Subject: Welding robot for our two-station cells

We build arc welding cells for makers of steel frames, seats and racks. Each cell has two positioners with a robot between them, and we need a six-axis arc welding robot arm on its own pedestal for them. We expect to take 600 a year.

The arm has to carry 6 kg at a tool flange to ISO 9409-1-40-4-M6 and reach 1.4 m from its first axis to the wrist centre. It must swing at least 150° to either side. The three main axes should reach 130°/s and the wrist axes 300°/s. It should return to a taught point within ±0.1 mm.

It welds at up to 350 A with 1.2 mm wire. There is no room for a wire stand, so the robot carries its own 15 kg spool (ISO 544, S300). Torch cables wear out and catch on clamps. Nothing may loop round the torch as it turns, and a fitter must be able to change the cable without opening the arm.

To match the positioners, the robot's mounting face must lie 600 mm above the floor. The floor has four M20 anchors on a 320 mm square. Our hoist limits the whole to 280 kg, with pedestal and full spool. Our cabinet holds the servo drives, 3 x 220 V, and everything must unplug at the back of the robot.

The air carries spatter, fume and grinding dust, so motors, gears and electrics need IP54. The robot must meet ISO 10218-1.

The maker will be an ordinary machinery builder, with turning, milling, gear cutting, sheet metal, welding and painting, and with suppliers for mouldings, forgings, extrusions, printed parts, every usual kind of casting, and bought drives.

---

**What the cell asks of the arm**

The worst static case is the arm stretched out level with 6 kg on the flange. I allow 12 kg for the upper arm, 23 kg for the elbow with its drives, 10 kg for wire equipment on the elbow, 10 kg for the forearm and 4 kg for the wrist. About the shoulder that gives 12 x 0.29 + 33 x 0.58 + 10 x 0.94 + 4 x 1.39 + 6 x 1.47 = 46 kg m, or about 450 N m. Emergency stops load the structure harder than this, and I size it for the drives' peak torque.

**Links that reach 1.4 m**

The shoulder lies 170 mm ahead of the first axis and 430 mm above the base. The upper arm is 580 mm long. The forearm's axis runs 190 mm above the elbow, and the wrist is 630 mm along it. Stretched, this reaches 170 + 580 + √(190² + 630²) = 1,408 mm.

A parallel link could keep the J3 motor and reducer (8 kg) down at the shoulder. It would save 8 x 0.58 x 9.81 = 46 N m, a tenth of the shoulder's load, and would add joints and take away backward travel. I put the J3 drive in the elbow.

**Where the wire and feeder ride**

With a feeder on the pedestal, the torch cable would follow the links for over 2 m. Behind the elbow, the feeder needs only about a metre of cable. The full spool with its hub weighs 16.5 kg. On the elbow it would add 94 N m to J2, so it goes on a bracket on the turret, and a liner leads the wire up.

**A torch cable through the wrist**

The cable is 16 mm thick and its made-up ends are 18 mm. Every bore from feeder to torch is therefore 20 mm or more: a guide tube through J4, a hose to the forearm's flank, and the J6 tube. Between flank and wrist the cable runs beside the forearm in a sleeve. A rotary connector at the torch takes J6's turning.

I compared a forked forearm with a one-sided one. At the wrist axis the one-sided forearm reaches 110 mm to the right, and the wrist's ring reaches 60 mm to the left. A fork would repeat the 110 mm on the left, making 220 mm instead of 170, with a second cheek beside the cable. One-sided wins.

The J5 and J6 motors sit at the forearm's root. Each drives a toothed belt. J5's belt turns a hollow strain wave unit. J6's turns a cross shaft through that unit, then mitre gears, a shaft and a spur pair to a second hollow unit. The price is that J6 turns when J5 moves, and the controller must correct it.

**Drives, axis by axis**

| Axis | Reducer | Rated / peak, N m | Speed |
|---|---|---|---|
| J1 | cycloidal, 115:1 with its spur pair | 440 / 1,225 | 150°/s |
| J2 | cycloidal, 121:1 | 600 / 1,500 | 160°/s |
| J3 | cycloidal, 121:1 | 167 / 412 | 170°/s |
| J4 | strain wave 50:1, spur pair 31/57 | 76 / 216 | 330°/s |
| J5 | strain wave 100:1 | 26 / 60 | 350°/s |
| J6 | strain wave 50:1, spur pair 38/46 | 12 / 36 | 550°/s |

J2 needs 450 of its 600 N m. J3 needs about 120 of 167: 10 x 0.36 + 4 x 0.81 + 6 x 0.89 = 12 kg m. The elbow's own mass and the feeder sit mostly above the axis, and add some 15 N m when the forearm dips. J5 is tightest. The wrist takes about 6 N m, which leaves 20 N m for the load. So 6 kg may have its centre 340 mm from the J5 axis, about 100 mm beyond the flange. J5's motor turns fastest, at 350 / 6 x 100 = 5,830 rpm of its 6,500.

All six axis motors are bought servos with brakes and absolute encoders. The spur gears are 42CrMo4, finish-hobbed from bar heat-treated to 30 HRC, so no quench warps the teeth.

**Castings above, a welded post below**

The links are hollow, with seats on several sides. At 600 a year, sand castings with cores suit them. As a rule they ask for 1.5° of draft and 3 mm of stock on the machined faces. Base and turret are ductile iron, since their mass loads no lifting axis. Upper arm, elbow, forearm and wrist are A356.

At the J2 hub, a dowel and a diamond pin 110 mm apart back up the eight M12 screws. At 1,500 N m each pin could see 13.6 kN. On the 10 x 11 mm that bears in the hole, past the pin's chamfer, that is 124 MPa, and A356 in T6 yields at 165 MPa or more. But the diamond pin's lands, 2.5 mm wide, would press on the reducer with 496 MPa. So friction must hold: at 0.15 that takes 1,500 / (8 x 0.04 x 0.15) = 31 kN a screw, under half the 82 kN proof load of class 12.9.

The pedestal is a 250 x 8 mm square tube between two plates. When the load shifts by 450 N m, it leans by 0.02 mm at full reach. A 150 mm tube of the same wall would lean about 0.12 mm.

**Stops for three axes**

Polyurethane buffers on the upper arm are set to stop J2 and J3 2° past their software limits. Whether they hold an overrun at full speed is still to be worked out. J1 turns ±165° and must stop at ±167°. That leaves 26° of circle, 79 mm at a radius of 174 mm, for both stop pieces. A dog under the turret averages 49 mm wide, and a padded steel finger in the base takes the other 30.

J1's peak torque puts 1,225 / 0.174 = 7.0 kN on the finger. At its 24 x 20 mm root that gives 7,000 x 48 / 1,920 = 175 MPa, half the yield of S355. An overrun at full speed and reach carries an estimated 280 J. It bends the finger, which is then replaced.

**Cables over turning joints**

The arm's supply lines rise through J1 in a tube of 44 mm bore. The welding cable lies on the axis and twists over 600 mm, and the other leads lie in a ring round it. The leads of the J3 to J6 motors then run through the hollow upper arm in a 28 mm conduit. Welding current, gas and feeder leads run outside it in a second one. Both have slack loops at J2 and J3.

A laminate pad under the feeder, insulating bushes and washers at its screws, and a laminate disc behind the torch keep welding current off the arm.

**Building and servicing it**

Turret and J1 reducer go onto the base as one unit, which is then lifted onto the pedestal's two pins. Shoulder drive, upper arm and elbow follow. The wrist is built on a bench and joined to the forearm, which then goes into the elbow. Cables are drawn in before the covers close. Slotted motor plates let the belts slip on and be tensioned. Pins or notches across each joint set its zero.

The encoder battery board sits above the open cable way. Its six leads and the earth lead fill 42 of the 254 mm² of their 18 mm hole, and the rest would let in dust and spray. So the hole is to be filled with neutral-curing silicone, 10 mm deep, once the leads are in. The board's lid is to lie on flange sealant, which is renewed when the cells are changed. The model shows neither yet.

**Check against the brief**

- Payload 6 kg: met for the drives' rated torque, with the load's centre up to about 100 mm beyond the flange. The duty cycle and the tilting load on the wrist's bearings are to be tested.
- Reach: met, 1,408 mm.
- Swing: met, ±165°.
- Speed: met by the gearing; the slowest are J1 at 150°/s and J4 at 330°/s. Behaviour under load is to be tested.
- Return within ±0.1 mm: to be tested. Tooth play in J1's spur pair alone allows 0.08 / 78 / 32.5 x 1,408 = 0.04 mm.
- Tool flange, spool, 600 mm height and anchors: met by four M6 on a 40 mm circle, a 50 mm hub for S300, a seat at 600 mm and four 22 mm holes on a 320 mm square.
- 350 A: the torch is rated at 350 A, the couplings at 400 A. Heating of the bundled 70 mm² cable is to be tested.
- Torch cable: met by the clearances; pushing a new one through the bends is to be tested. Nothing loops round the torch, and the cable pulls out after one screw at the feeder and four at the torch. Its sleeve beside the forearm can still be struck, so it needs a guard, which isn't drawn yet.
- Unplugging at the back: met; power, signals, welding current, feeder lead and gas all part at the rear plate.
- Mass: about 250 kg by estimate, against 280; to be weighed.
- IP54: to be tested for motors, plugs, gear cases, forearm, gas valve and shock sensor, and for the encoder battery board once its hole and lid are sealed. Missed at the backs of the base's two connectors and of its feeder socket, because the cable way behind them is open. Before release all three must be sealed against dust and splashing water, with room left for the leads to bend, and tested to IP54 in the open base. The model doesn't have these seals yet.
- ISO 10218-1: to be assessed. J4, J5 and J6 have software limits only.
- 600 a year: the processes suit it; not costed.

Other points stay open. The controller must keep J2 + J3 above -170°, or the feeder meets the J1 motor; no stop prevents it. The buyer must confirm this limit in his controller, or a stop must be added. The mitre gears need shimming by hand. The conduit loops' bending life is unproven and must be tested before release.

design.py (build123d, millimetres) builds the pieces and their assembly, and ends with product, the parts list, where each made piece names the folder of its shop programs. Part 1 of 5:

FILE: design.py
"""Six-axis arc welding robot, 6 kg, 1.4 m reach, with a hollow wrist, on its pedestal.

Each link has a frame of its own, with x forward, y to the robot's left and z up when all axes stand at zero.
Castings are drawn as poured, with draft and stock, and then lose what the machines cut.
"""
import math
from dataclasses import dataclass, replace
from functools import cache

from build123d import *


# ---------------------------------------------------------------- axes
PEDESTAL_H = 600
SHOULDER_X, SHOULDER_Z = 170, 430
UPPER_ARM_L = 580
ELBOW_Z = 190
FOREARM_L = 630
POSE = dict(J1=-76, J2=0, J3=66, J4=0, J5=24, J6=-45)
RANGE = dict(J1=(-165, 165), J2=(-85, 150), J3=(-125, 80), J4=(-180, 180), J5=(-130, 130), J6=(-360, 360))
OVERRUN = 2  # degrees from each software limit of J1, J2 and J3 to its buffer; J4, J5 and J6 have the software limits only
# The controller also keeps J2 + J3 above -170, which holds the wire feeder off the J1 motor.
# Each axis is zeroed by a pin or a pair of notches across its joint, at 0; J3 at the angle below.
J3_MASTERED = -120

# ---------------------------------------------------------------- shop standards
DRAFT = 1.5
STOCK = 3
LEAD_IN = 0.5
EDGE_BREAK = 0.5
DOWEL_PLAY, ZERO_NOTCH = 0.02, 4  # of a dowel in the piece that lifts off it; width of a zero notch
DIAMOND_PRESS, DIAMOND_PLAY = 0.04, 0.02  # what a diamond pin's shank is over its size, and its nose under
PITCH = {3: 0.5, 4: 0.7, 5: 0.8, 6: 1, 8: 1.25, 10: 1.5, 12: 1.75, 16: 2, 20: 1.5}  # M20 is the fine thread of a plug
TAP_DRILL = {3: 2.5, 4: 3.3, 5: 4.2, 6: 5, 8: 6.8, 10: 8.5, 12: 10.2, 16: 14, 20: 18.5}
CLEARANCE = {3: 3.4, 4: 4.5, 5: 5.5, 6: 6.6, 8: 9, 10: 11, 12: 13.5, 16: 18}
COUNTERBORE = {3: 6.5, 4: 8, 5: 10, 6: 11, 8: 15, 10: 18, 12: 20}
CAP_HEAD = {3: (5.5, 2.5), 4: (7, 3), 5: (8.5, 4), 6: (10, 5), 8: (13, 6), 10: (16, 8), 12: (18, 10)}  # ISO 4762: head, key
WAYS = {"X": Vector(1, 0, 0), "Y": Vector(0, 1, 0), "Z": Vector(0, 0, 1)}


def point(axis, level, at=(0, 0)):
    """The point at `level` along an axis; `at` gives the two other coordinates, in the order x, y, z."""
    place = list(at)
    place.insert("XYZ".index(axis[-1]), level)
    return Vector(*place)


def way(axis):
    return WAYS[axis[-1]] * (-1 if axis[0] == "-" else 1)


def facing(axis, level, at=(0, 0)):
    """A place whose z looks along the axis."""
    return Plane(point(axis, level, at), x_dir=point(axis, 0, (1, 0)), z_dir=way(axis)).location


def across(axis, level):
    """The sketch plane square to an axis, with the two other coordinates as its own."""
    return {"X": Plane.YZ.offset(level), "Y": Plane.XZ.offset(-level), "Z": Plane.XY.offset(level)}[axis[-1]]


def polar(radius, angle, at=(0, 0)):
    return at[0] + radius * math.cos(math.radians(angle)), at[1] + radius * math.sin(math.radians(angle))


def bolt_circle(pcd, count, start=0, at=(0, 0)):
    return tuple(polar(pcd / 2, start + 360 * k / count, at) for k in range(count))


def grid(us, vs):
    return tuple((u, v) for u in us for v in vs)


def oblong(u0, u1, v0, v1, radius=0):
    return [(u0, v0, radius), (u1, v0, radius), (u1, v1, radius), (u0, v1, radius)]


def outline(corners, inset=0.0):
    """A face through corners (u, v, radius), counter-clockwise, drawn in by `inset` all round."""
    spots, turns = [Vector(c[0], c[1]) for c in corners], []
    for k, corner in enumerate(corners):
        a, b = (spots[k] - spots[k - 1]).normalized(), (spots[(k + 1) % len(spots)] - spots[k]).normalized()
        angle = math.atan2(a.cross(b).Z, a.dot(b))
        inward = (Vector(-a.Y, a.X) + Vector(-b.Y, b.X)).normalized()
        tip = spots[k] + inward * (inset / math.cos(angle / 2))
        radius = max(corner[2] - math.copysign(1, angle) * inset, 0.5) if len(corner) > 2 and corner[2] else 0
        leg, rise = radius * abs(math.tan(angle / 2)), math.copysign(radius / math.cos(angle / 2) - radius, angle)
        turns.append((tip - a * leg, tip + inward * rise, tip + b * leg))
    edges = []
    for k, (start, middle, end) in enumerate(turns):
        if (end - start).length > 1e-6:
            edges.append(Edge.make_three_point_arc(start, middle, end))
        if (turns[(k + 1) % len(turns)][0] - end).length > 1e-6:
            edges.append(Edge.make_line(end, turns[(k + 1) % len(turns)][0]))
    return Face(Wire(edges))


def prism(corners, axis, start, end, draft=0.0, edge=0.0, inset=0.0, mode=Mode.ADD):
    """Extrudes an outline along an axis. It narrows from start to end by `draft`, and `edge` rounds the far rim."""
    if not draft and not edge:
        return extrude(across(axis, start) * outline(corners, inset), end - start, dir=WAYS[axis], mode=mode)
    far = across(axis, end) * outline(corners, inset + abs(end - start) * math.tan(math.radians(draft)))
    solid = Solid.make_loft([(across(axis, start) * outline(corners, inset)).outer_wire(), far.outer_wire()], ruled=True)
    if edge:
        solid = solid.fillet(edge, solid.edges().filter_by_position(Axis((0, 0, 0), WAYS[axis]), end - 0.01, end + 0.01))
    return add(solid, mode=mode)


def turned(profile, axis="Z", at=(0, 0), mode=Mode.ADD):
    """Revolves a closed profile of corners (radius, level, fillet) about an axis."""
    centre, radial = point(axis, 0, at), point(axis, 0, (1, 0))
    plane = Plane(centre, x_dir=radial, z_dir=radial.cross(WAYS[axis]))
    return revolve(plane * outline(profile), Axis(centre, WAYS[axis]), mode=mode)


def barrel(d, axis, start, end, at=(0, 0), draft=0.0, edge=0.0, mode=Mode.ADD):
    """A cylinder along an axis, with draft and a rounded far rim as for prism."""
    far = d / 2 - abs(end - start) * math.tan(math.radians(draft))
    return turned([(0, start), (d / 2, start), (far, end, edge), (0, end)], axis, at, mode)


def bore(d, axis, start, end, at=(0, 0), lead=0.0):
    """Takes a cylinder out, with a lead-in chamfer at its start."""
    mouth = [(d / 2 + lead, start), (d / 2, start + math.copysign(lead, end - start))] if lead else [(d / 2, start)]
    return turned([(0, start), *mouth, (d / 2, end), (0, end)], axis, at, Mode.SUBTRACT)


def blend(radius=5):
    """Rounds the inside corners where the last feature has met the casting."""
    fillet(edges(Select.NEW), radius)


def drafted(axis, level, pull="Z"):
    """Trims the end that looks along `axis` to a shallow roof, with its ridge at `level` on the parting."""
    for side in (-1, 1):
        split(bisect_by=Plane(point(axis, level), z_dir=way(axis) + WAYS[pull] * (side * math.tan(math.radians(DRAFT)))), keep=Keep.BOTTOM)


@dataclass(frozen=True)
class Holes:
    """A pattern of holes whose mouths lie at `level` and look along `axis`."""

    axis: str
    level: float
    points: tuple
    size: float  # the screw's thread; of plain and reamed holes, the diameter
    depth: float
    kind: str = "clear"  # clear, tapped (blind), nut (tapped through), plain or reamed
    sunk: float = 0  # depth of a counterbore
    runout: float = 2.5  # pitches that a blind tapped hole is drilled past its thread

    @property
    def d(self):
        return CLEARANCE[self.size] if self.kind == "clear" else self.size

    @property
    def drilled(self):
        return self.depth + self.runout * PITCH[self.size] if self.kind == "tapped" else self.depth

    def places(self, below=None):
        """Where the screws' heads bear, or so far below the mouths."""
        drop = self.sunk if below is None else below
        return [facing(self.axis, self.level, at) * Pos(0, 0, -drop) for at in self.points]

    def threads(self):
        return [dict(male=False, d=self.size, pitch=PITCH[self.size], **{"from": tuple(a.position), "to": tuple(b.position)})
                for a, b in zip(self.places(0), self.places(self.depth))]


def slip_holes(holes, axis, depth, level=None):
    """The holes in the mating piece, for dowels that are pressed into these."""
    return replace(holes, axis=axis, level=holes.level if level is None else level, size=holes.size + DOWEL_PLAY, depth=depth)


def drill(*patterns):
    for holes in patterns:
        profile = [(holes.d / 2, 0), (holes.d / 2, -holes.depth)]
        if holes.sunk:
            head = COUNTERBORE[holes.size] / 2
            profile[:1] = [(head, 0), (head, -holes.sunk), (holes.d / 2, -holes.sunk)]
        if holes.kind == "tapped":
            core = TAP_DRILL[holes.size] / 2
            profile += [(core, -holes.depth), (core, -holes.drilled), (0, -holes.drilled - 0.6 * core)]
        else:
            profile.append((0, -holes.depth - 0.3 * holes.d * (holes.kind == "reamed")))
        tool = Solid.revolve(Plane.XZ * outline([(0, 0), *profile]), 360, Axis.Z)
        with Locations(*holes.places(0)):
            add(tool, mode=Mode.SUBTRACT)


# ---------------------------------------------------------------- standard parts
def hexagon(flats, start, end, mode=Mode.ADD):
    return prism([polar(flats / math.sqrt(3), 60 * k) for k in range(6)], "Z", start, end, mode=mode)


@cache
def make_cap_screw(size, length):
    head, key = CAP_HEAD[size]
    with BuildPart() as screw:
        turned([(0, -length), (size / 2 - 0.4, -length), (size / 2, 0.4 - length), (size / 2, 0), (head / 2, 0), (head / 2, 0.9 * size),
                (head / 2 - 0.1 * size, size), (0, size)])
        hexagon(key, size, 0.45 * size, Mode.SUBTRACT)
    return screw.part


@cache
def make_countersunk_screw(size, length):
    with BuildPart() as screw:
        turned([(0, -length), (size / 2 - 0.4, -length), (size / 2, 0.4 - length), (size / 2, -0.62 * size), (1.12 * size, 0), (0, 0)])
        hexagon(CAP_HEAD[size][1] - 0.5, 0, -0.4 * size, Mode.SUBTRACT)
    return screw.part


@cache
def make_set_screw(size, length):
    with BuildPart() as screw:
        turned([(0, -length), (size / 2 - 0.4, -length), (size / 2, 0.4 - length), (size / 2, 0), (0, 0)])
        hexagon(size / 2, 0, -0.4 * size, Mode.SUBTRACT)
    return screw.part


@cache
def make_foot_bolt():
    with BuildPart() as bolt:
        turned([(0, -50), (7.4, -50), (8, -49.4), (8, 0), (0, 0)])
        hexagon(24, 0, 10)
        turned([(0, -50), (14, -50), (14, 8.5), (11.5, 10), (0, 10)], mode=Mode.INTERSECT)
    return bolt.part


@cache
def make_nut(size, flats, height):
    with BuildPart() as nut:
        hexagon(flats, 0, height)
        turned([(size / 2, 0), (flats / 2, 0), (flats / 2 + 1.7, 1.4), (flats / 2 + 1.7, height - 1.4), (flats / 2, height), (size / 2, height)],
               mode=Mode.INTERSECT)
    return nut.part


@cache
def make_ring(inside, outside, width):
    """A washer, a shim, or one ring of a ball bearing."""
    with BuildPart() as ring:
        turned(oblong(inside / 2, outside / 2, 0, width))
    return ring.part


@cache
def make_dowel(d, length):
    with BuildPart() as dowel:
        turned(bevelled([(0, 0), (d / 2, 0, 1), (d / 2, length, 1), (0, length)], d / 10))
    return dowel.part


@cache
def make_diamond_pin(d, length):
    """Its lower half is u7, a press fit; its upper half is f7, and is relieved to two lands, which look along x."""
    r, nose, land, waist = (d + DIAMOND_PRESS) / 2, (d - DIAMOND_PLAY) / 2, d / 8, 0.4 * d
    with BuildPart() as pin:
        prism([(r, -land), (r, land), (0, waist), (-r, land), (-r, -land), (0, -waist)], "Z", length / 2, length)
        barrel(2 * r, "Z", 0, length / 2)
        turned(bevelled([(0, 0), (r, 0, 1), (r, length / 2), (nose, length / 2), (nose, length, 1), (0, length)], d / 10), mode=Mode.INTERSECT)
    return pin.part


@cache
def make_o_ring(inside, cord):
    with BuildPart() as ring:
        Torus((inside + cord) / 2, cord / 2)
    return ring.part


@cache
def make_lip_seal(shaft, outside, width):
    r, h = shaft / 2, (outside - shaft) / 2
    shell = [(0.93, 0), (1, 0.1), (1, 0.9), (0.93, 1), (0.76, 1), (0.72, 0.28)]
    lip = [(0.3, 0.28), (0.3, 0.56), (0.41, 0.66), (0.3, 0.95), (0.23, 0.95), (0, 0.72), (0.2, 0.28), (0.22, 0)]
    with BuildPart() as seal:
        turned([(r + a * h, b * width) for a, b in shell] + [(r + a * width, b * width) for a, b in lip])
    return seal.part


def key_seat(shaft, width, length, middle, mode, side=1):
    """A DIN 6885 key on the +x or -x side of a shaft along z, or its seat."""
    floor = shaft / 2 - 0.6 * width
    return prism(oblong(-width / 2, width / 2, middle - length / 2, middle + length / 2, width / 2), "X", side * floor, side * (floor + width), mode=mode)


def keyway_top(shaft, width):
    return shaft / 2 + 0.4 * width + 0.3


def keyway(shaft, width, start, end, side=1):
    return prism(oblong(*sorted((0, side * keyway_top(shaft, width))), -width / 2, width / 2), "Z", start, end, mode=Mode.SUBTRACT)


@cache
def make_key(shaft, width, length):
    with BuildPart() as key:
        key_seat(shaft, width, length, 0, Mode.ADD)
    return key.part


@cache
def make_grease_nipple():
    with BuildPart() as nipple:  # DIN 71412 A, M6
        turned([(0, -5.5), (3, -5.5), (3, 3), (2.2, 5.5), (3.25, 7.5, 1), (1.6, 10), (0, 10)])
        hexagon(7, 0, 3)
    return nipple.part


def make_hose_fitting():
    with BuildPart() as fitting:
        turned([(0, -5), (3, -5), (3, 0), (4.8, 0), (4.8, FITTING_L), (0, FITTING_L)])
        hexagon(10, 0, 6)
    return fitting.part


def make_hose_union():
    with BuildPart() as union:
        turned([(0, -UNION_L), (4.2, -UNION_L), (4.2, -15), (5, -15), (5, 0), (0, 0)])
        hexagon(14, 0, UNION_HEAD)
        bore(6, "Z", UNION_HEAD, UNION_HEAD - 11)
    return union.part


def make_gas_union():
    with BuildPart() as union:
        turned([(0, -UNION_L), (4.2, -UNION_L), (4.2, -15), (5, -15), (5, FITTING_L), (0, FITTING_L)])
        hexagon(14, 0, UNION_HEAD)
        bore(4, "Z", FITTING_L, -UNION_L)
    return union.part


@cache
def make_gear_plug():
    with BuildPart() as plug:  # DIN 908, M20 x 1.5
        turned([(0, -14), (10, -14), (10, 0), (12.5, 0), (12.5, 4, 1), (0, 4)])
        hexagon(10, 4, -3.5, Mode.SUBTRACT)
    return plug.part


@cache
def make_standoff(size, height):
    flats, stud_l, deep = STANDOFF[size]
    with BuildPart() as standoff:
        hexagon(flats, 0, height)
        barrel(size, "Z", 0, -stud_l)
        bore(size, "Z", height, height - deep)
    return standoff.part


@cache
def make_end_washer(size, outside, width):
    """A shaft's end washer for a countersunk screw."""
    with BuildPart() as washer:
        barrel(outside, "Z", 0, width)
        bore(CLEARANCE[size], "Z", width, 0, lead=1.12 * size - CLEARANCE[size] / 2)
    return washer.part


@cache
def make_blanking_plug():
    with BuildPart() as plug:
        turned([(0, -6), (3.7, -6), (4.1, -4.5), (4.1, 0), (2.5, 0), (2.5, -4), (0, -4)])
    return plug.part


def make_grommet(hole, cable_d, wall):
    with BuildPart() as grommet:
        turned([(cable_d / 2, -wall - 3), (hole / 2 - 1, -wall - 3), (hole / 2 + 0.8, -wall), (hole / 2, -wall), (hole / 2, 0), (hole / 2 + 3, 0),
                (hole / 2 + 3, 2, 0.8), (cable_d / 2, 2, 1)])
    return grommet.part


def make_edge_bush(outside, inside):
    """It is pushed over a tube's end, which lies on z = 0, and rounds the mouth."""
    grip, rim = outside / 2 * (1 - BUSH_STRETCH), outside / 2 + 2.5
    with BuildPart() as bush:
        turned([(grip, -BUSH_GRIP), (rim, -BUSH_GRIP), (rim, 5, 2), (inside / 2, 5, 2), (inside / 2, 0), (grip, 0)])
    return bush.part


def make_earth_lug():
    with BuildPart() as lug:
        prism(oblong(-5, 8, -5, 5, 4), "Z", 0, LUG_T)
        barrel(2 * LUG_R, "X", 6.5, LUG_L, (0, LUG_R))
        bore(5.3, "Z", 0, LUG_T)
    return lug.part


@cache
def make_buffer():
    with BuildPart() as buffer:
        barrel(BUFFER_D, "Z", 0, BUFFER_H, edge=3)
        barrel(6, "Z", 0, -10)
    return buffer.part


def clip_reach(conduit):
    """From a P-clip's screw to its conduit's axis: along the wall, and off it."""
    return conduit / 2 + 10, conduit / 2 + CLIP_T


@cache
def make_clip(conduit):
    along, off = clip_reach(conduit)
    with BuildPart() as clip:
        barrel(conduit + 2 * CLIP_T, "Y", -CLIP_W / 2, CLIP_W / 2, (along, off))
        prism(oblong(-8, along, 0, CLIP_T), "Y", -CLIP_W / 2, CLIP_W / 2)
        bore(conduit, "Y", -CLIP_W / 2, CLIP_W / 2, (along, off))
        bore(CLEARANCE[6], "Z", CLIP_T, 0)
    return clip.part


@cache
def make_conduit_clamp():
    """Two ribbed halves between steel plates, which two screws draw shut; the conduit runs along y."""
    length, width, height = CLAMP
    with BuildPart() as clamp:
        prism(oblong(-length / 2, length / 2, -width / 2, width / 2, 4), "Z", 0, height)
        turned([(0, -width / 2), (HARNESS_CONDUIT / 2 + 2, -width / 2), (HARNESS_CONDUIT / 2, CLAMP_MOUTH - width / 2),
                (HARNESS_CONDUIT / 2, width / 2 - CLAMP_MOUTH), (HARNESS_CONDUIT / 2 + 2, width / 2), (0, width / 2)], "Y", (0, height / 2), Mode.SUBTRACT)
        drill(CLAMP_HOLES)
    return clamp.part


def clamp_screws(at, tilt):
    """Where a clamp's screws lie in a wall, when its conduit leans by `tilt` from the wall's second axis toward its first."""
    return tuple(polar(x, -tilt, at) for x, _ in CLAMP_HOLES.points)


O_CORD, O_GROOVE_DEPTH, O_GROOVE_W = 2, 1.6, 2.8
FACE_GROOVE = {2: (O_GROOVE_W, O_GROOVE_DEPTH), 1.5: (2.1, 1.15)}  # cord: width, depth
STANDOFF = {3: (5.5, 6, 4.5), 6: (10, 10, 12)}  # thread: across flats, stud, depth of the female thread
# At each feeder screw; the steel washer spreads its 3.3 kN to 10 MPa on the laminate one
FEEDER_BUSH, INSULATING_WASHER, FEEDER_WASHER = (6.2, 8, 16), (8.2, 26, 3), (6.6, 22, 2)
LUG_T, LUG_R, LUG_L = 1.2, 2.5, 14
SEAL_WASHER, PLUG_RING, LOCK_WASHER = (6.2, 10, 1), (20.2, 24, 1.5), (5.3, 10, 0.6)
HUB_WASHER = {12: (13, 24, 2.5), 10: (10.5, 20, 2)}  # ISO 7089, hardened to 300 HV
FITTING_L, UNION_HEAD, UNION_L, BUSH_GRIP, BUSH_STRETCH = 16, 7, 22, 8, 0.02
BUFFER_D, BUFFER_H = 25, 14
CLIP_T, CLIP_W = 2, 16
CLAMP, CLAMP_MOUTH = (59, 30, 48), 4  # DIN 3015-1, group 4, with two plates
CLAMP_HOLES = Holes("+Z", CLAMP[2], grid((-20, 20), (0,)), 6, CLAMP[2])
HARNESS_CONDUIT = 28  # over J2 and J3 it wears a loose cloth sleeve against chafing
HARNESS_SLEEVE, WELD_CONDUIT, LEAD_SLEEVE = 42, 28, 25
WELD_CABLE_D = 15  # fine-stranded welding cable of 70 mm2
TORCH_CABLE_D, FERRULE_D, FERRULE_L = 16, 18, 20  # every bore on the torch cable's way is 20 or more, and passes its made-up ends


# ---------------------------------------------------------------- servo motors: the flange's face on z = 0, the shaft along +z, the sockets toward +x
@dataclass(frozen=True)
class Servo:
    name: str
    grams: int
    frame: int
    flange: int
    stator: int  # lengths behind the flange's face: to the end of the stator, the brake and the encoder
    brake: int
    length: int
    pilot: tuple
    pcd: int
    screw: int
    shaft: tuple
    key: tuple  # width and length
    end_thread: int
    socket: int  # thread of its two sockets; without one, they take flat plugs that are screwed on
    o_ring: tuple = ()  # bore and cord of the ring under its flat flange, which lies in a groove of the gear case

    def corners(self, at=(0, 0), start=45):
        return bolt_circle(self.pcd, 4, start, at)

    @property
    def shoulder(self):
        return self.pilot[1] + 1

    @property
    def key_z(self):
        return self.shaft[1] - self.key[1] / 2 - 2

    @property
    def groove(self):
        """The O-ring's groove: its two diameters and its depth."""
        inside, cord = self.o_ring
        return inside, inside + 2 * FACE_GROOVE[cord][0], FACE_GROOVE[cord][1]

    @property
    def end_hole(self):
        return Holes("+Z", self.shaft[1], ((0, 0),), self.end_thread, 3 * self.end_thread, "tapped")

    @property
    def sockets(self):
        """The places of the power plug and the encoder plug."""
        return [facing("+X", self.frame / 2 + 1, (0, -z)) for z in ((self.stator + self.brake) / 2, (self.brake + self.length) / 2)]


J1_MOTOR = Servo("AC servo motor 1.5 kW 220 V 8 A, 4.8 N m, 130 flange, 24 V brake 12 N m, 17 bit absolute encoder", 7600, 130, 12, 112, 152, 188, (110, 6),
                 145, 8, (22, 57), (6, 36), 6, 23, (116, 2))
J2_MOTOR = Servo("AC servo motor 2 kW 220 V 10 A, 6.4 N m, 130 flange, 24 V brake 12 N m, 17 bit absolute encoder", 8800, 130, 12, 128, 168, 204, (110, 6), 145,
                 8, (22, 57), (6, 36), 6, 23, (116, 2))
J3_MOTOR = Servo("AC servo motor 750 W 220 V 4.4 A, 2.4 N m, 80 flange, 24 V brake 3.8 N m, 17 bit absolute encoder", 3300, 80, 8, 88, 122, 148, (70, 3), 90, 6,
                 (19, 35), (6, 22), 6, 17, (73, 1.5))
J4_MOTOR = Servo("AC servo motor 400 W 220 V 2.8 A, 1.3 N m, 6500 rpm at most, 60 flange, 24 V brake 2 N m, 17 bit absolute encoder", 1700, 60, 7, 70, 98, 120,
                 (50, 3), 70, 5, (14, 30), (5, 20), 5, 17, (53, 1.5))
WRIST_MOTOR = Servo("AC servo motor 200 W 220 V 1.6 A, 0.64 N m, 6500 rpm at most, 60 flange, 24 V brake 1.3 N m, 17 bit absolute encoder", 1150, 60, 7, 50, 78,
                    100, (50, 3), 70, 4, (11, 25), (4, 16), 4, 0)
SERVOS = {"J1 motor": J1_MOTOR, "J2 motor": J2_MOTOR, "J3 motor": J3_MOTOR, "J4 motor": J4_MOTOR, "Wrist motor": WRIST_MOTOR}
PLUG = {23: (28, 46, 10), 17: (22, 50, 8)}  # thread: diameter, length, thread length
FLAT_PLUG, FLAT_PLUG_H, FLAT_PLUG_NOSE, FLAT_INSERT = oblong(-13, 13, -8, 8, 2), 12, (-20, 0, 6), oblong(-10, 2, -5, 5, 1)
FLAT_PLUG_TAP = Holes("+Z", 0, ((8, 0),), 3, 7, "tapped")
FLAT_PLUG_HOLE = replace(FLAT_PLUG_TAP, level=FLAT_PLUG_H, depth=FLAT_PLUG_H, kind="clear", sunk=5)
FLAT_DEPTH = 0.5  # of the flat for a set screw
SHAFT_FLAT = 4 - FLAT_DEPTH  # from the axis of an 8 mm shaft


def servo_section(m):
    """The square of the frame, fluted at the corners for the screws."""
    half, flute = m.frame / 2, m.pcd / 2 / math.sqrt(2) - CAP_HEAD[m.screw][0] / 2 - 1
    quarter = [(half, flute, m.frame / 30), (flute, flute, CAP_HEAD[m.screw][0] / 2), (flute, half, m.frame / 30)]
    return [(*polar(math.hypot(u, v), math.degrees(math.atan2(v, u)) + 90 * k), r) for k in range(4) for u, v, r in quarter]


def motor_groove(m, axis, level, at=(0, 0)):
    """Cuts the O-ring's groove in a motor's seat, which looks along `axis`."""
    inside, outside, depth = m.groove
    floor = level + depth if axis[0] == "-" else level - depth
    turned(oblong(inside / 2, outside / 2, *sorted((level, floor))), axis[-1], at, Mode.SUBTRACT)


def servo_socket(m, which):
    z, face = m.sockets[which].position.Z, m.frame / 2 + 1
    if m.socket:
        barrel(m.socket + 3, "X", m.frame / 3, face, (0, z))
        barrel(m.socket, "X", face - 1, face + PLUG[m.socket][2], (0, z))
    else:
        for corners, start, end in ((FLAT_PLUG, m.frame / 4, face), (FLAT_INSERT, face, face + 5)):
            prism([(y, z + v, radius) for y, v, radius in corners], "X", start, end)
        drill(flat_plug_tap(m, which))


def flat_plug_tap(m, which):
    x, _, z = m.sockets[which].position
    return replace(FLAT_PLUG_TAP, axis="+X", level=x, points=tuple((y, z + v) for y, v in FLAT_PLUG_TAP.points))


@cache
def make_servo_stator(m):
    half = m.frame / 2
    with BuildPart() as stator:
        prism(oblong(-half, half, -half, half, m.frame / 12), "Z", 0, -m.flange)
        prism(servo_section(m), "Z", -m.flange, -m.stator)
        turned([(0, 0), (m.pilot[0] / 2, 0), (m.pilot[0] / 2, m.pilot[1] - LEAD_IN), (m.pilot[0] / 2 - LEAD_IN, m.pilot[1]), (0, m.pilot[1])])
        bore(m.frame / 2 + 1, "Z", -m.stator, -2 * m.flange)
        bore(m.shaft[0] + 4.1, "Z", -m.stator, m.pilot[1])
        drill(Holes("+Z", 0, m.corners(), m.screw, m.flange))
    return stator.part


@cache
def make_servo_rotor(m):
    d, length = m.shaft
    with BuildPart() as rotor:
        tail, magnets = 4 - m.length + m.flange, (0.2 - m.stator, -2 * m.flange - 0.2)
        turned([(0, tail), (d / 2, tail), (d / 2, magnets[0]), (m.frame / 4, magnets[0]), (m.frame / 4, magnets[1]), (d / 2 + 2, magnets[1]),
                (d / 2 + 2, m.shoulder),
                (d / 2, m.shoulder), (d / 2, length - LEAD_IN), (d / 2 - LEAD_IN, length), (0, length)])
        key_seat(d, *m.key, m.key_z, Mode.SUBTRACT)
        drill(m.end_hole)
    return rotor.part


@cache
def make_servo_brake(m):
    with BuildPart() as brake:
        prism(servo_section(m), "Z", -m.stator, -m.stator - 1, inset=0.8)
        prism(servo_section(m), "Z", -m.stator - 1, -m.brake)
        servo_socket(m, 0)
        bore(m.shaft[0] + 0.1, "Z", -m.stator, -m.brake)
    return brake.part


@cache
def make_servo_encoder(m):
    with BuildPart() as encoder:
        barrel(0.8 * m.frame, "Z", -m.brake, -m.length, draft=2, edge=m.frame / 15)
        servo_socket(m, 1)
        bore(m.shaft[0] + 1, "Z", -m.brake, 3 - m.length + m.flange)
    return encoder.part


@cache
def make_motor_plug(thread):
    d, length, deep = PLUG[thread]
    with BuildPart() as plug:
        turned([(thread / 2, 0), (d / 2, 0), (d / 2, 0.4 * length), (d / 2 - 1.5, 0.4 * length), (d / 2 - 1.5, 0.8 * length), (d / 4, length), (0, length),
                (0, deep + 0.5), (thread / 2, deep + 0.5)])
    return plug.part


@cache
def make_flat_plug():
    x, y, z = FLAT_PLUG_NOSE
    with BuildPart() as plug:
        prism(FLAT_PLUG, "Z", 0, FLAT_PLUG_H, edge=1)
        barrel(9, "X", -12, x, (y, z), edge=1)
        prism(FLAT_INSERT, "Z", 0, 5.5, inset=-0.05, mode=Mode.SUBTRACT)
        drill(FLAT_PLUG_HOLE)
    return plug.part


# ---------------------------------------------------------------- reducers: the flange's seat on z = 0, the output toward +z
@dataclass(frozen=True)
class Reducer:
    name: str
    grams: int
    ratio: float  # turns of the input for one of the output, both against the case
    flange: tuple  # diameter, thickness
    body: tuple  # diameter, depth under the seat, height over it
    output: tuple  # diameter, height of its face
    case_screws: tuple  # bolt circle, count, thread, first angle
    output_screws: tuple
    hollow: int  # the free bore; in a solid unit, that of the input gear
    input_end: tuple  # diameter, depth under the seat
    input_screws: tuple = ()
    face_ring: int = 0  # bore of the O-ring in its output's face; a unit that shares the joint's grease has this one, and one on its spigot
    tapped_flange: bool = False
    dowels: tuple = ()  # in its output's face: circle, first angle, diameter, length

    def pattern(self, screws, axis, level, depth, kind="clear", sunk=0, at=(0, 0)):
        pcd, count, size, start = screws
        return Holes(axis, level, bolt_circle(pcd, count, start, at), size, depth, kind, sunk)

    def dowel_holes(self, axis, level, at=(0, 0)):
        pcd, start, d, length = self.dowels
        return Holes(axis, level, bolt_circle(pcd, 2, start, at), d, length / 2, "reamed")

    @property
    def case_holes(self):
        return self.pattern(self.case_screws, "+Z", self.flange[1], self.flange[1], "nut" if self.tapped_flange else "clear")

    @property
    def output_holes(self):
        return self.pattern(self.output_screws, "+Z", self.output[1], 2 * self.output_screws[2], "nut")

    @property
    def input_holes(self):
        return self.pattern(self.input_screws, "-Z", -self.input_end[1], 2 * self.input_screws[2], "nut")

    @property
    def o_ring_z(self):
        return -self.body[1] / 2


J1_REDUCER = Reducer("cycloidal reducer, hollow two-stage unit 50C, 32.54 to 1, 490 N m", 14600, -32.54, (222, 24), (182, 12, 55), (150, 63),
                     (204, 8, 10, 22.5), (125, 9, 10, 0), 55, (96, 37), (82, 6, 6, 0), 80)
J2_REDUCER = Reducer("cycloidal reducer, two-stage unit 60, 121 to 1, 600 N m", 9000, 121, (190, 22), (160, 22, 34), (135, 42), (175, 16, 8, 11.25),
                     (80, 8, 12, 22.5), 22, (38, 81), face_ring=36, dowels=(110, 90, 10, 24))
J3_REDUCER = Reducer("cycloidal reducer, two-stage unit 20E, 121 to 1, 167 N m", 4700, 121, (145, 20), (120, 20, 32), (105, 42), (133, 16, 6, 11.25),
                     (64, 6, 10, 30), 19, (32, 84), face_ring=36, dowels=(82, 0, 8, 20))
J4_REDUCER = Reducer("strain wave reducer, hollow unit 32, 50 to 1, 76 N m, bore 37, tapped flange", 4360, -50, (147, 11), (115, 32, 24), (97, 27),
                     (132, 12, 6, 15), (72, 12, 5, 15), 37, (56, 40), (46, 6, 4, 0), 56, tapped_flange=True)
J5_REDUCER = Reducer("strain wave reducer, flat hollow unit 20, 100 to 1, 28 N m, bore 20, sealed", 650, -100, (90, 7), (70, 3, 11), (62, 18), (80, 12, 3, 0),
                     (50, 6, 4, 30), 20, (46, 3.5), (38, 4, 3, 45))
J6_REDUCER = Reducer("strain wave reducer, flat hollow unit 25, 50 to 1, 27 N m, bore 29, open", 1100, -50, (115, 9), (90, 12, 12), (76, 16), (102, 6, 5, 30),
                     (62, 8, 4, 22.5), 29, (42, 16), (35.5, 6, 3, 0), 47)
REDUCERS = {"J1 reducer": J1_REDUCER, "J2 reducer": J2_REDUCER, "J3 reducer": J3_REDUCER, "J4 reducer": J4_REDUCER, "J5 reducer": J5_REDUCER,
            "J6 reducer": J6_REDUCER}
OUTPUT_RECESS = (44, 3)  # in a strain wave unit's output, for a spigot
SUN_SPIGOT = (66, 3)
INPUT_GEAR_TIP, INPUT_GEAR_D = 30, 18


def reducer_core(r):
    """The diameter of the input where it runs inside the unit."""
    return r.hollow + 8 if r.input_screws else INPUT_GEAR_D


def output_profile(r, play):
    radius, race = r.output[0] / 2 + play, r.body[2] - 4
    return [(radius, 2 - play), (radius, race - 2), (radius + 2, race), (radius, race + 2)]


@cache
def make_reducer_case(r):
    radius, depth, height = r.body[0] / 2, r.body[1], r.body[2]
    with BuildPart() as case:
        turned([(0, -depth), (radius - 0.8, -depth), (radius, 0.8 - depth), (radius, 0), (r.flange[0] / 2, 0), (r.flange[0] / 2, r.flange[1]),
                (radius, r.flange[1]), (radius, height), (0, height)])
        turned([(0, 1.9), *output_profile(r, 0.1), (r.output[0] / 2 + 0.1, height), (0, height)], mode=Mode.SUBTRACT)
        bore(reducer_core(r) + 0.2, "Z", -depth, 2)
        if r.input_screws and r.input_end[1] <= depth + 2 * r.input_screws[2]:
            bore(r.input_end[0] + 1, "Z", -depth, 2 * r.input_screws[2] + 1 - r.input_end[1])
        if r.face_ring:
            turned(oblong(radius - O_GROOVE_DEPTH, radius, r.o_ring_z - O_GROOVE_W / 2, r.o_ring_z + O_GROOVE_W / 2), mode=Mode.SUBTRACT)
        drill(r.case_holes)
    return case.part


@cache
def make_reducer_output(r):
    d, height = r.output
    with BuildPart() as output:
        turned([(0, 2), *output_profile(r, 0), (d / 2, height - LEAD_IN), (d / 2 - LEAD_IN, height), (0, height)])
        bore(reducer_core(r) + 0.2, "Z", 0, height)
        if "strain" in r.name:
            bore(max(OUTPUT_RECESS[0], reducer_core(r) + 7) if r.hollow > 20 else 36, "Z", height, height - OUTPUT_RECESS[1])
        if r.input_screws and r.input_end[1] < 2 * r.input_screws[2]:
            bore(r.input_end[0] + 1, "Z", 0, 2 * r.input_screws[2] + 1 - r.input_end[1])
        if r.face_ring:
            turned(oblong(r.face_ring / 2, r.face_ring / 2 + O_GROOVE_W, height - O_GROOVE_DEPTH, height), mode=Mode.SUBTRACT)
        drill(r.output_holes)
        if r.dowels:
            drill(slip_holes(r.dowel_holes("+Z", height), "+Z", r.dowels[3] / 2 + 1))
    return output.part


@cache
def make_reducer_input(r):
    d, depth = r.input_end
    with BuildPart() as shaft:
        barrel(reducer_core(r), "Z", -depth, r.output[1] - 4)
        barrel(d, "Z", -depth, 2 * r.input_screws[2] + 0.5 - depth)
        if r is J1_REDUCER:
            barrel(SUN_SPIGOT[0], "Z", -depth, -depth - SUN_SPIGOT[1])
        bore(r.hollow, "Z", -depth - SUN_SPIGOT[1], r.output[1])
        drill(r.input_holes)
    return shaft.part


def input_gear_seat(r, m):
    """Where the head of the input gear's screw bears; the gear's hub ends on the motor shaft's shoulder."""
    return m.shaft[1] - m.shoulder - r.input_end[1] + 8


@cache
def make_input_gear(r, m):
    d, depth = r.input_end
    seat = input_gear_seat(r, m)
    with BuildPart() as gear:
        barrel(d, "Z", -depth, seat)
        barrel(INPUT_GEAR_D, "Z", seat, INPUT_GEAR_TIP)
        bore(r.hollow, "Z", -depth, seat - 7, lead=LEAD_IN)
        keyway(r.hollow, m.key[0], -depth, seat - 7)
        drill(Holes("+Z", INPUT_GEAR_TIP, ((0, 0),), m.end_thread, INPUT_GEAR_TIP + depth, sunk=INPUT_GEAR_TIP - seat))
    return gear.part


# ---------------------------------------------------------------- spur gears, with a tooth on +x
@dataclass(frozen=True)
class Teeth:
    module: float
    count: int
    start: float
    end: float
    backlash: float  # what each tooth is cut thin by

    @property
    def pitch_r(self):
        return self.module * self.count / 2

    @property
    def tip_r(self):
        return self.pitch_r + self.module


def cut_teeth(t):
    base, root, fillet_r = t.pitch_r * math.cos(math.radians(20)), t.pitch_r - 1.25 * t.module, 0.38 * t.module
    involute = lambda r: math.tan(angle := math.acos(min(base / r, 1))) - angle
    half_gap = lambda r: math.degrees((math.pi * t.module / 2 + t.backlash) / (2 * t.pitch_r) + involute(r) - involute(t.pitch_r))
    foot = root + 1.2 * fillet_r
    flank = [polar(r, half_gap(r)) for r in (foot, t.pitch_r, t.tip_r + 0.05)]
    floor = polar(root, max(half_gap(foot) - math.degrees(fillet_r / root), 0.05))
    corner = polar(root + 0.3 * fillet_r, half_gap(foot) - math.degrees(0.35 * fillet_r / root))
    flip = lambda p: (p[0], -p[1])
    with BuildSketch(Plane.XY.offset(t.start - 0.5), mode=Mode.PRIVATE) as gap:
        with BuildLine():
            for side in (lambda p: p, flip):
                ThreePointArc(side(floor), side(corner), side(flank[0]))
                ThreePointArc(*map(side, flank))
            Line(floor, flip(floor))
            Polyline(flank[2], (t.tip_r + 1, 0), flip(flank[2]))
        make_face()
    tool = Solid.extrude(gap.sketch.face(), (0, 0, t.end - t.start + 1))
    with PolarLocations(0, t.count, 180 / t.count):
        add(tool, mode=Mode.SUBTRACT)


def bevelled(profile, size=LEAD_IN):
    """A turned profile, with a chamfer on each corner that is marked by a third number."""
    out = []
    for k, corner in enumerate(profile):
        tip = Vector(*corner[:2])
        sides = [Vector(*profile[j % len(profile)][:2]) for j in (k - 1, k + 1)]
        out += [tuple(tip + (side - tip).normalized() * size * corner[2])[:2] for side in sides] if len(corner) > 2 else [corner]
    return out


# ---------------------------------------------------------------- pedestal
PEDESTAL_TUBE, PEDESTAL_WALL, PEDESTAL_CORNER = 250, 8, 20
PEDESTAL_TOP_T, PEDESTAL_FOOT_T, PEDESTAL_FOOT_W = 24, 20, 380  # the top is faced after welding
PEDESTAL_VENT = 150
PEDESTAL_TUBE_L = PEDESTAL_H - PEDESTAL_TOP_T - PEDESTAL_FOOT_T
FOOT_SQUARE, FOOT_PITCH = 340, 300
FOOT_BOLTS = grid((-FOOT_PITCH / 2, FOOT_PITCH / 2), (-FOOT_PITCH / 2, FOOT_PITCH / 2))
PEDESTAL_TOP = oblong(-FOOT_SQUARE / 2, FOOT_SQUARE / 2, -FOOT_SQUARE / 2, FOOT_SQUARE / 2, 14)
PEDESTAL_FOOT = oblong(-PEDESTAL_FOOT_W / 2, PEDESTAL_FOOT_W / 2, -PEDESTAL_FOOT_W / 2, PEDESTAL_FOOT_W / 2, 20)
PEDESTAL_TAPS = Holes("+Z", PEDESTAL_TOP_T, FOOT_BOLTS, 16, PEDESTAL_TOP_T, "nut")
PEDESTAL_DOWELS = Holes("+Z", PEDESTAL_TOP_T, ((128, 158), (-128, -158)), 10, 12, "reamed")  # a dowel places the base, and a diamond pin clocks it
BASE_PIN = (PEDESTAL_DOWELS.size, 2 * PEDESTAL_DOWELS.depth)
ANCHOR_HOLES = Holes("+Z", PEDESTAL_FOOT_T, grid((-160, 160), (-160, 160)), 22, PEDESTAL_FOOT_T, "plain")


def make_pedestal_tube():
    half = PEDESTAL_TUBE / 2
    with BuildPart() as tube:
        prism(oblong(-half, half, -half, half, PEDESTAL_CORNER), "Z", 0, PEDESTAL_TUBE_L)
        prism(oblong(-half, half, -half, half, PEDESTAL_CORNER), "Z", 0, PEDESTAL_TUBE_L, inset=PEDESTAL_WALL, mode=Mode.SUBTRACT)
    return tube.part


def make_pedestal_top():
    with BuildPart() as plate:
        prism(PEDESTAL_TOP, "Z", 0, PEDESTAL_TOP_T)
        bore(PEDESTAL_VENT, "Z", 0, PEDESTAL_TOP_T)
        chamfer(plate.edges().filter_by(Plane.XY), EDGE_BREAK)
        drill(PEDESTAL_TAPS, PEDESTAL_DOWELS)
    return plate.part


def make_pedestal_foot():
    with BuildPart() as plate:
        prism(PEDESTAL_FOOT, "Z", 0, PEDESTAL_FOOT_T)
        bore(PEDESTAL_VENT, "Z", 0, PEDESTAL_FOOT_T)
        chamfer(plate.edges().filter_by(Plane.XY), EDGE_BREAK)
        drill(ANCHOR_HOLES)
    return plate.part


# ---------------------------------------------------------------- base
BASE_D, BASE_H, BASE_WALL, BASE_PARTING = 326, 160, 7, 9
FOOT_SEAT_Z, FOOT_SEAT_D, FOOT_WEDGE_Z, FOOT_TIP_Z = 27, 36, 46, 25
FOOT_INNER, FOOT_OUTER = 60, 126  # where a foot's flank leaves the drum and meets the square
FOOT_HOLLOW = [(135, -50, 8), (190, -26, 10), (190, 26, 10), (135, 50, 8)]  # under each foot, along its radius
BOX_X, BOX_W, BOX_H, BOX_LAND_X = -262, 248, 150, -188
BAND_Z, BAND_D, BAND_ROOF = 144, 320, 9  # in front of the lid the box is milled down, 3 under the stop dog's whole sweep
BAND = oblong(BOX_LAND_X, -70, -BOX_W / 2 - 30, BOX_W / 2 + 30)
BOX_WINDOW = oblong(-98, 98, 23, 135, 12)
CELLAR_DOOR = oblong(-75, 75, 22, 82, 15)
TURRET_Z = 163  # the seat of the J1 reducer's flange
DECK_Z = TURRET_Z - J1_REDUCER.output[1]
DECK_T, DECK_HUB_D, DECK_UNDER, J1_PILOT_H = 18, 172, 84, 4
DECK_FLOOR = DECK_UNDER + 1 + DECK_T
DECK_RIB, DECK_RIB_T = [(94, 95), (94, 82), (146, 42), (165, 42), (165, 95)], 10  # from the deck down to each foot
J1_TUBE_D, J1_TUBE_SEAT, J1_TUBE_BORE, J1_TUBE_TOP, J1_SEAL_LAND = 52, 50, 44, 272, 36
PRESS, SLIP = 0.05, 0.1  # interference of a pressed tube, play of a spigot
LID = oblong(BOX_X + 2, -188, -116, 116, 8)
LID_H, LID_POCKET, LID_ROOF = 30, oblong(BOX_X + 6, -192, -102, 102, 9), 3
BOARD_X, BOARD_SIZE, BOARD_T = -224, (56, 150), 1.6
STANDOFF_H, HARNESS_POST_H, SLEEVE_POST_H = 5, 30, 50
BOARD_HOLES = grid((-23, 23), (-70, 70))
BATTERY_SOCKETS = grid((-15, 0, 15), (40, 56))
CELL_AT = ((-11, -5), (11, -5))
HOLDER_PEGS = ((6, -2.75), (-6, -49.23))  # of a holder for one AA cell, from its plus pin
BATTERY_WAY = (BOARD_X, 89)
# J1's stop: a dog, keyed into the turret's skirt, meets a polyurethane pad that sits round the tip of a steel finger in the box. The finger stays
# elastic to 15 kN, twice the drive's peak. An overrun at full speed, reach and load (280 J) bends it by 16 degrees at 22 kN, and it is then replaced
STOP_R, STOP_T, STOP_TIP, STOP_ROOT, STOP_FOOT = 174, 20, 14, 24, 108
STOP_FOOT_Z, STOP_ROOT_Z, PAD_Z, PAD_H, PAD_T, PAD_WALL = 82, 108, 146, 15, 8, 3
STOP_SEAT_X = STOP_T / 2 - STOP_R
STOP_HALF = [(STOP_FOOT / 2, STOP_FOOT_Z, 4), (STOP_FOOT / 2, STOP_ROOT_Z - 2, 4), (STOP_ROOT / 2, STOP_ROOT_Z - 2, 4), (STOP_TIP / 2 + 2, PAD_Z),
             (STOP_TIP / 2, PAD_Z), (STOP_TIP / 2, PAD_Z + PAD_H, 1)]
STOP_BLOCK = [*STOP_HALF, *((-y, *rest) for y, *rest in STOP_HALF[::-1])]
PAD_HOLE = oblong(STOP_SEAT_X - STOP_T, STOP_SEAT_X, -STOP_TIP / 2, STOP_TIP / 2)
STOP_PAD, PAD_GRIP = oblong(STOP_SEAT_X - STOP_T - PAD_WALL, STOP_SEAT_X + PAD_WALL, -STOP_TIP / 2 - PAD_T, STOP_TIP / 2 + PAD_T, 2), 0.1
STOP_SLOT = oblong(STOP_SEAT_X - STOP_T - 1, STOP_SEAT_X + 1, -26, 26, 5)  # it leaves the finger room to bend
STOP_BOSS = oblong(-STOP_FOOT / 2 - 2, STOP_FOOT / 2 + 2, STOP_FOOT_Z - 2, STOP_ROOT_Z, 5)
DOG_X, DOG_W, DOG_Z, DOG_SEAT_Z = (163, 182), 56, BAND_Z + 3, 172
DOG_KEY = oblong(*DOG_X, -DOG_W / 2, DOG_W / 2, 1)
STOP_ANGLE = math.radians(180 - RANGE["J1"][1] - OVERRUN)
DOG_FLANK = [(x, x * math.tan(STOP_ANGLE) - (STOP_TIP / 2 + PAD_T) / math.cos(STOP_ANGLE)) for x in DOG_X]  # it meets the pad flat
DOG_NOSE = [*((x, -y, 1) for x, y in DOG_FLANK), *((x, y, 1) for x, y in DOG_FLANK[::-1])]
PLATE, PLATE_T = oblong(-118, 118, 14, 144, 6), 4
CONNECTOR_Y, CONNECTOR_Z, CONNECTOR_CUTOUT, CONNECTOR_FLANGE = 48, 79, (35, 86), 5  # heavy-duty connector, size 16B
CONNECTOR_WINDOWS = [oblong(y - CONNECTOR_CUTOUT[0] / 2, y + CONNECTOR_CUTOUT[0] / 2, CONNECTOR_Z - CONNECTOR_CUTOUT[1] / 2,
                            CONNECTOR_Z + CONNECTOR_CUTOUT[1] / 2, 3) for y in (-CONNECTOR_Y, CONNECTOR_Y)]
CONNECTOR_SCREWS = grid((-16, 16), (-51.5, 51.5))
HOOD_H = 98
# The welding source's current and feeder lines come in between the connectors, and its gas line outside them
WELD_THREAD, WELD_FLAT, WELD_PLUG_L, WELD_LUG_L = (30, 1.5), 14, 105, 52  # EN 60974-12 coupling, size 35-70
FEEDER_THREAD, FEEDER_PLUG, FEEDER_COLLAR, FEEDER_TAIL = (16, 1.5), 17, 5, 16

FOOT_HOLES = Holes("+Z", FOOT_SEAT_Z, FOOT_BOLTS, 16, FOOT_SEAT_Z)
J1_CARRIER = J1_REDUCER.pattern(J1_REDUCER.output_screws, "-Z", DECK_UNDER, DECK_Z - DECK_UNDER)
BASE_DOWELS = slip_holes(PEDESTAL_DOWELS, "-Z", 13, 0)
DECK_DRAINS = Holes("+Z", DECK_FLOOR, bolt_circle(270, 8, 22.5), 8, DECK_T + 1, "plain")  # they also hold the casting on the mill
PLATE_TAPS = Holes("-X", BOX_X, grid((-109, 109), (24, 79, 134)), 5, 10, "tapped")
LID_TAPS = Holes("+Z", BOX_H, grid((-251, -197), (-109, 109)), 4, 6.5, "tapped")
BOARD_TAPS = Holes("+Z", BOX_H, tuple((BOARD_X + x, y) for x, y in BOARD_HOLES), 3, 6.5, "tapped")
STOP_TAPS = Holes("-X", STOP_SEAT_X, grid((-40, 40), (DECK_FLOOR - DECK_T / 2,)), 12, 23, "tapped")
J1_ZERO = Holes("+Z", BAND_Z, (polar(STOP_R, 145),), 6, BAND_ROOF + 2, "reamed")
# J1's grease goes in at the turret, down through the reducer, and out by this port and a hose to the connector plate
J1_DRAIN, DRAIN_POCKET = Holes("-Z", DECK_UNDER, ((0, -33),), 6, DECK_Z - DECK_UNDER, "nut"), (10, 3)
UNION_HOLE = Holes("-X", BOX_X - PLATE_T, ((0, 36),), 10, PLATE_T)
GAS_HOLE = replace(UNION_HOLE, points=((85, CONNECTOR_Z),))
WELD_HOLE, FEEDER_HOLE = (replace(UNION_HOLE, points=((0, z),), size=d + 0.4, kind="plain") for z, (d, _) in ((72, WELD_THREAD), (116, FEEDER_THREAD)))
WELD_HOLE_FLAT = oblong(-10, 10, WELD_HOLE.points[0][1] + WELD_FLAT + 0.2, WELD_HOLE.points[0][1] + WELD_FLAT + 3)  # keeps the socket from turning
EARTH_TAP = Holes("+Z", BOX_H, ((-249, BATTERY_WAY[1]),), 5, 9, "tapped")  # its seat stays bare of paint
HARNESS_POST_TAP = Holes("-Z", DECK_UNDER, ((-71, 31),), 6, 11.5, "tapped")
BATTERY_HOLE = Holes("+Z", BOX_H, (BATTERY_WAY,), 18, BOX_H - BAND_Z + BAND_ROOF, "plain")
CONNECTOR_TAPS = Holes("-X", BOX_X - PLATE_T, tuple((side * CONNECTOR_Y + y, CONNECTOR_Z + z) for side in (-1, 1) for y, z in CONNECTOR_SCREWS), 4, PLATE_T,
                       "nut")

LID_HOLES = replace(LID_TAPS, level=BOX_H + LID_H, depth=LID_H, kind="clear", sunk=5)
STOP_HOLES = replace(STOP_TAPS, level=STOP_SEAT_X - STOP_T, depth=STOP_T, kind="clear")
DOG_HOLES = Holes("-Z", DOG_Z + 8.5, grid((STOP_R - 1,), (-11, 11)), 8, DOG_SEAT_Z - DOG_Z - 8.5)
DOG_NOTCHES = [oblong(x - 7, DOG_X[1] + 8, y - 7, y + 7, 7) for x, y in DOG_HOLES.points]  # for the screws' heads
PLATE_HOLES = replace(PLATE_TAPS, level=BOX_X - PLATE_T, depth=PLATE_T, kind="clear")
J1_TUBE = bevelled([(J1_TUBE_BORE / 2, DECK_UNDER, 2), ((J1_TUBE_SEAT + PRESS) / 2, DECK_UNDER, 2), ((J1_TUBE_SEAT + PRESS) / 2, DECK_Z),
                    (J1_TUBE_D / 2, DECK_Z),
                    (J1_TUBE_D / 2, J1_TUBE_TOP - J1_SEAL_LAND - 2), (J1_TUBE_SEAT / 2, J1_TUBE_TOP - J1_SEAL_LAND), (J1_TUBE_SEAT / 2, J1_TUBE_TOP, 2),
                    (J1_TUBE_BORE / 2, J1_TUBE_TOP, 2)])


@cache
def base_body():
    half = FOOT_SQUARE / 2
    foot = [(half, half, 16), (FOOT_OUTER, half, 25), (FOOT_INNER, half - 34), (half - 34, FOOT_INNER), (half, FOOT_OUTER, 25)]
    with BuildPart() as wedge:
        prism(foot, "Z", BASE_PARTING, FOOT_WEDGE_Z + 8, 2 * DRAFT)
        corner, root = Vector(half, half, FOOT_TIP_Z), Vector(*polar(BASE_D / 2, 45), FOOT_WEDGE_Z)
        split(bisect_by=Plane(corner, z_dir=(corner - root).cross(Vector(-1, 1, 0))), keep=Keep.BOTTOM)
        prism(foot, "Z", BASE_PARTING, -STOCK, 2 * DRAFT)
    with BuildPart() as box:
        prism(oblong(BOX_X - 2 * STOCK, 0, -BOX_W / 2, BOX_W / 2, 10), "Z", BASE_PARTING, BAND_Z + STOCK, DRAFT, 2)
        prism(LID, "Z", BAND_Z, BOX_H + 2, DRAFT, inset=-2)
    with BuildPart() as body:
        barrel(BASE_D, "Z", BASE_PARTING, BASE_H + STOCK, draft=DRAFT)
        barrel(BASE_D, "Z", BASE_PARTING, BASE_PARTING - 5, draft=10)
        add(box.part)
        blend()
        with PolarLocations(0, 4):
            add(wedge.part)
        blend()
    return body.part


@cache
def base_rooms():
    """The well of the J1 reducer, and the cellar with the box, in which the cables lie."""
    radius = lambda z: BASE_D / 2 - BASE_WALL - (z - BASE_PARTING) * math.tan(math.radians(DRAFT))
    top, hub, floor, roof = BASE_H + STOCK, DECK_Z + J1_PILOT_H + STOCK, DECK_FLOOR, DECK_FLOOR - DECK_T
    with BuildPart() as well:
        turned([(0, hub), (DECK_HUB_D / 2 - 3, hub), (DECK_HUB_D / 2 + 3, floor, 4), (radius(top) - 2, floor, 6), (radius(top), top), (0, top)])
    with BuildPart() as box:
        prism(oblong(BOX_X + 14, -100, -BOX_W / 2 + 8, BOX_W / 2 - 8, 12), "Z", BASE_PARTING + BASE_WALL, BAND_Z - BAND_ROOF, DRAFT, 6)
        prism(oblong(BOX_X + 24, BOX_LAND_X - 6, -BOX_W / 2 + 20, BOX_W / 2 - 20, 8), "Z", BAND_Z - BAND_ROOF, BOX_H - 10, 10)
        barrel(BASE_D, "Z", BASE_PARTING, BASE_H, draft=DRAFT, mode=Mode.SUBTRACT)
        prism(STOP_BOSS, "X", -140, STOP_SEAT_X - STOCK, mode=Mode.SUBTRACT)
    with BuildPart() as rib:
        prism(DECK_RIB, "Y", -DECK_RIB_T / 2, DECK_RIB_T / 2)
    with BuildPart() as hollow:
        prism(FOOT_HOLLOW, "Z", -STOCK, FOOT_SEAT_Z + 2, 5, 4)
    with BuildPart() as cellar:
        turned([(0, -STOCK), (radius(-STOCK), -STOCK), (radius(roof), roof, 6), (DECK_HUB_D / 2 + 3, roof, 4), (DECK_HUB_D / 2 - 6, DECK_UNDER - STOCK),
                (0, DECK_UNDER - STOCK)])
        with PolarLocations(0, 4, 45):
            add(rib.part, mode=Mode.SUBTRACT)
        add(box.part)
        prism(BOX_WINDOW, "X", BOX_X + 24, BOX_X - 10)
        prism(CELLAR_DOOR, "X", -200, -100)
        with PolarLocations(0, 4, 45):
            add(hollow.part)
    return well.part, cellar.part


def make_base():
    with BuildPart() as band:
        prism(BAND, "Z", BAND_Z, BASE_H)
        bore(BAND_D, "Z", BAND_Z, BASE_H)
    with BuildPart() as base:
        add(base_body())
        add(base_rooms(), mode=Mode.SUBTRACT)
        split(bisect_by=Plane.XY, keep=Keep.TOP)
        split(bisect_by=Plane.XY.offset(BASE_H), keep=Keep.BOTTOM)
        split(bisect_by=Plane.YZ.offset(BOX_X), keep=Keep.TOP)
        prism(oblong(BOX_X, BOX_LAND_X, -BOX_W / 2, BOX_W / 2), "Z", BOX_H, BASE_H, mode=Mode.SUBTRACT)
        add(band.part, mode=Mode.SUBTRACT)
        bore(DECK_HUB_D + 8, "Z", DECK_UNDER - STOCK - 1, DECK_UNDER)
        bore(DECK_HUB_D + 8, "Z", BASE_H, DECK_Z + J1_PILOT_H)
        bore(J1_REDUCER.output[0], "Z", DECK_Z + J1_PILOT_H, DECK_Z, lead=LEAD_IN)
        bore(J1_TUBE_SEAT, "Z", DECK_Z, DECK_UNDER)
        for at in FOOT_BOLTS:
            bore(FOOT_SEAT_D, "Z", FOOT_WEDGE_Z, FOOT_SEAT_Z, at)
        bore(DRAIN_POCKET[0], "Z", DECK_Z, DECK_Z - DRAIN_POCKET[1], J1_DRAIN.points[0])
        prism(STOP_SLOT, "Z", BAND_Z, BAND_Z - BAND_ROOF - 1, mode=Mode.SUBTRACT)
        prism(STOP_BOSS, "X", STOP_SEAT_X - STOCK, STOP_SEAT_X, inset=-2, mode=Mode.SUBTRACT)
        drill(FOOT_HOLES, BASE_DOWELS, J1_CARRIER, DECK_DRAINS, J1_DRAIN, J1_ZERO, PLATE_TAPS, LID_TAPS, BOARD_TAPS, STOP_TAPS, BATTERY_HOLE, EARTH_TAP,
              HARNESS_POST_TAP)
    return base.part


def make_j1_tube():
    with BuildPart() as tube:
        turned(J1_TUBE)
    return tube.part


def make_connector_plate():
    with BuildPart() as plate:
        prism(PLATE, "X", BOX_X, BOX_X - PLATE_T)
        for window in CONNECTOR_WINDOWS:
            prism(window, "X", BOX_X, BOX_X - PLATE_T, mode=Mode.SUBTRACT)
        drill(PLATE_HOLES, CONNECTOR_TAPS, UNION_HOLE, GAS_HOLE, WELD_HOLE, FEEDER_HOLE)
        prism(WELD_HOLE_FLAT, "X", BOX_X, BOX_X - PLATE_T)
    return plate.part


def make_weld_socket():
    """Its insulating body goes through the plate, and a boot covers the cable's lug behind it."""
    r = WELD_THREAD[0] / 2
    with BuildPart() as socket:
        turned([(0, -WELD_LUG_L), (9, -WELD_LUG_L), (12, -18), (r, -18), (r, 0), (19, 0), (19, 12, 2), (0, 12)])
        prism(oblong(-r, r, -r, -WELD_FLAT), "Z", 0, -18, mode=Mode.SUBTRACT)
        barrel(13, "Z", 12, 36)
        prism(oblong(0, 8.3, -2.25, 2.25), "Z", 29, 36)  # the bayonet's nose
    return socket.part


def make_weld_plug():
    with BuildPart() as plug:
        turned([(6.5, 12), (17, 12), (17, 58, 20), (10, WELD_PLUG_L, 2), (0, WELD_PLUG_L), (0, 37), (9, 37), (9, 29), (6.5, 29)])
        prism(oblong(-8.6, 0, -2.5, 2.5), "Z", 12, 29, mode=Mode.SUBTRACT)
    return plug.part


def make_feeder_socket():
    with BuildPart() as socket:
        barrel(FEEDER_THREAD[0], "Z", 0, -FEEDER_TAIL)
        hexagon(22, 0, FEEDER_COLLAR)
        barrel(FEEDER_PLUG, "Z", FEEDER_COLLAR, FEEDER_COLLAR + PLUG[FEEDER_PLUG][2])
    return socket.part


@cache
def make_connector_housing():
    with BuildPart() as housing:
        prism(oblong(-21.5, 21.5, -56.5, 56.5, 5), "Z", 0, CONNECTOR_FLANGE)
        prism(oblong(-21.5, 21.5, -46.5, 46.5, 5), "Z", CONNECTOR_FLANGE, 29)
        prism(oblong(-16.5, 16.5, -41, 41, 2), "Z", 0, -10)
        for side in (-1, 1):  # the locking levers
            prism([(-40, 14, 3), (40, 14, 3), (40, 44, 3), (28, 44, 3), (18, 26, 4), (-18, 26, 4), (-28, 44, 3), (-40, 44, 3)], "X", side * 21.5, side * 24)
        drill(Holes("+Z", CONNECTOR_FLANGE, CONNECTOR_SCREWS, 4, CONNECTOR_FLANGE))
    return housing.part


@cache
def make_connector_hood():
    with BuildPart() as hood:
        prism([(-46.5, 29), (46.5, 29), (46.5, 45), (39, HOOD_H, 8), (-39, HOOD_H, 8), (-46.5, 45)], "X", -21.5, 21.5)
        hexagon(36.5, HOOD_H, HOOD_H + 8)
        barrel(35, "Z", HOOD_H, HOOD_H + 26, edge=6)
    return hood.part


def make_battery_lid():
    with BuildPart() as lid:
        prism(LID, "Z", BOX_H, BOX_H + LID_H)
        prism(LID_POCKET, "Z", BOX_H, BOX_H + LID_H - LID_ROOF, mode=Mode.SUBTRACT)
        drill(LID_HOLES)
    return lid.part


def make_battery_board():
    with BuildPart() as board:
        prism(oblong(-BOARD_SIZE[0] / 2, BOARD_SIZE[0] / 2, -BOARD_SIZE[1] / 2, BOARD_SIZE[1] / 2), "Z", 0, BOARD_T)
        drill(Holes("+Z", BOARD_T, BOARD_HOLES, 3.2, BOARD_T, "plain"))
        drill(Holes("+Z", BOARD_T, tuple((x + u, y + v) for x, y in CELL_AT for u, v in HOLDER_PEGS), 2.64, BOARD_T, "plain"))
    return board.part


def make_stop_block():
    with BuildPart() as block:
        prism(STOP_BLOCK, "X", STOP_SEAT_X, STOP_SEAT_X - STOP_T)
        drill(STOP_HOLES)
    return block.part


def make_stop_pad():
    with BuildPart() as pad:
        prism(STOP_PAD, "Z", PAD_Z, PAD_Z + PAD_H)
        prism(PAD_HOLE, "Z", PAD_Z, PAD_Z + PAD_H, inset=PAD_GRIP, mode=Mode.SUBTRACT)
    return pad.part


def make_stop_dog():
    with BuildPart() as dog:
        prism(DOG_KEY, "Z", DOG_SEAT_Z, TURRET_Z)
        prism(DOG_NOSE, "Z", TURRET_Z, DOG_Z)
        for notch in DOG_NOTCHES:
            prism(notch, "Z", DOG_Z, DOG_HOLES.level, mode=Mode.SUBTRACT)
        drill(DOG_HOLES)
    return dog.part


# ---------------------------------------------------------------- J1 gears
CENTRE_GEAR_TEETH, J1_PINION_TEETH = Teeth(2, 78, 5, 25, 0.04), Teeth(2, 22, 28, 52, 0.04)
J1_MOTOR_AT, J1_MOTOR_Z = (-CENTRE_GEAR_TEETH.pitch_r - J1_PINION_TEETH.pitch_r, 0), 262
CENTRE_GEAR_Z, CENTRE_WEB = TURRET_Z + J1_REDUCER.input_end[1], 12
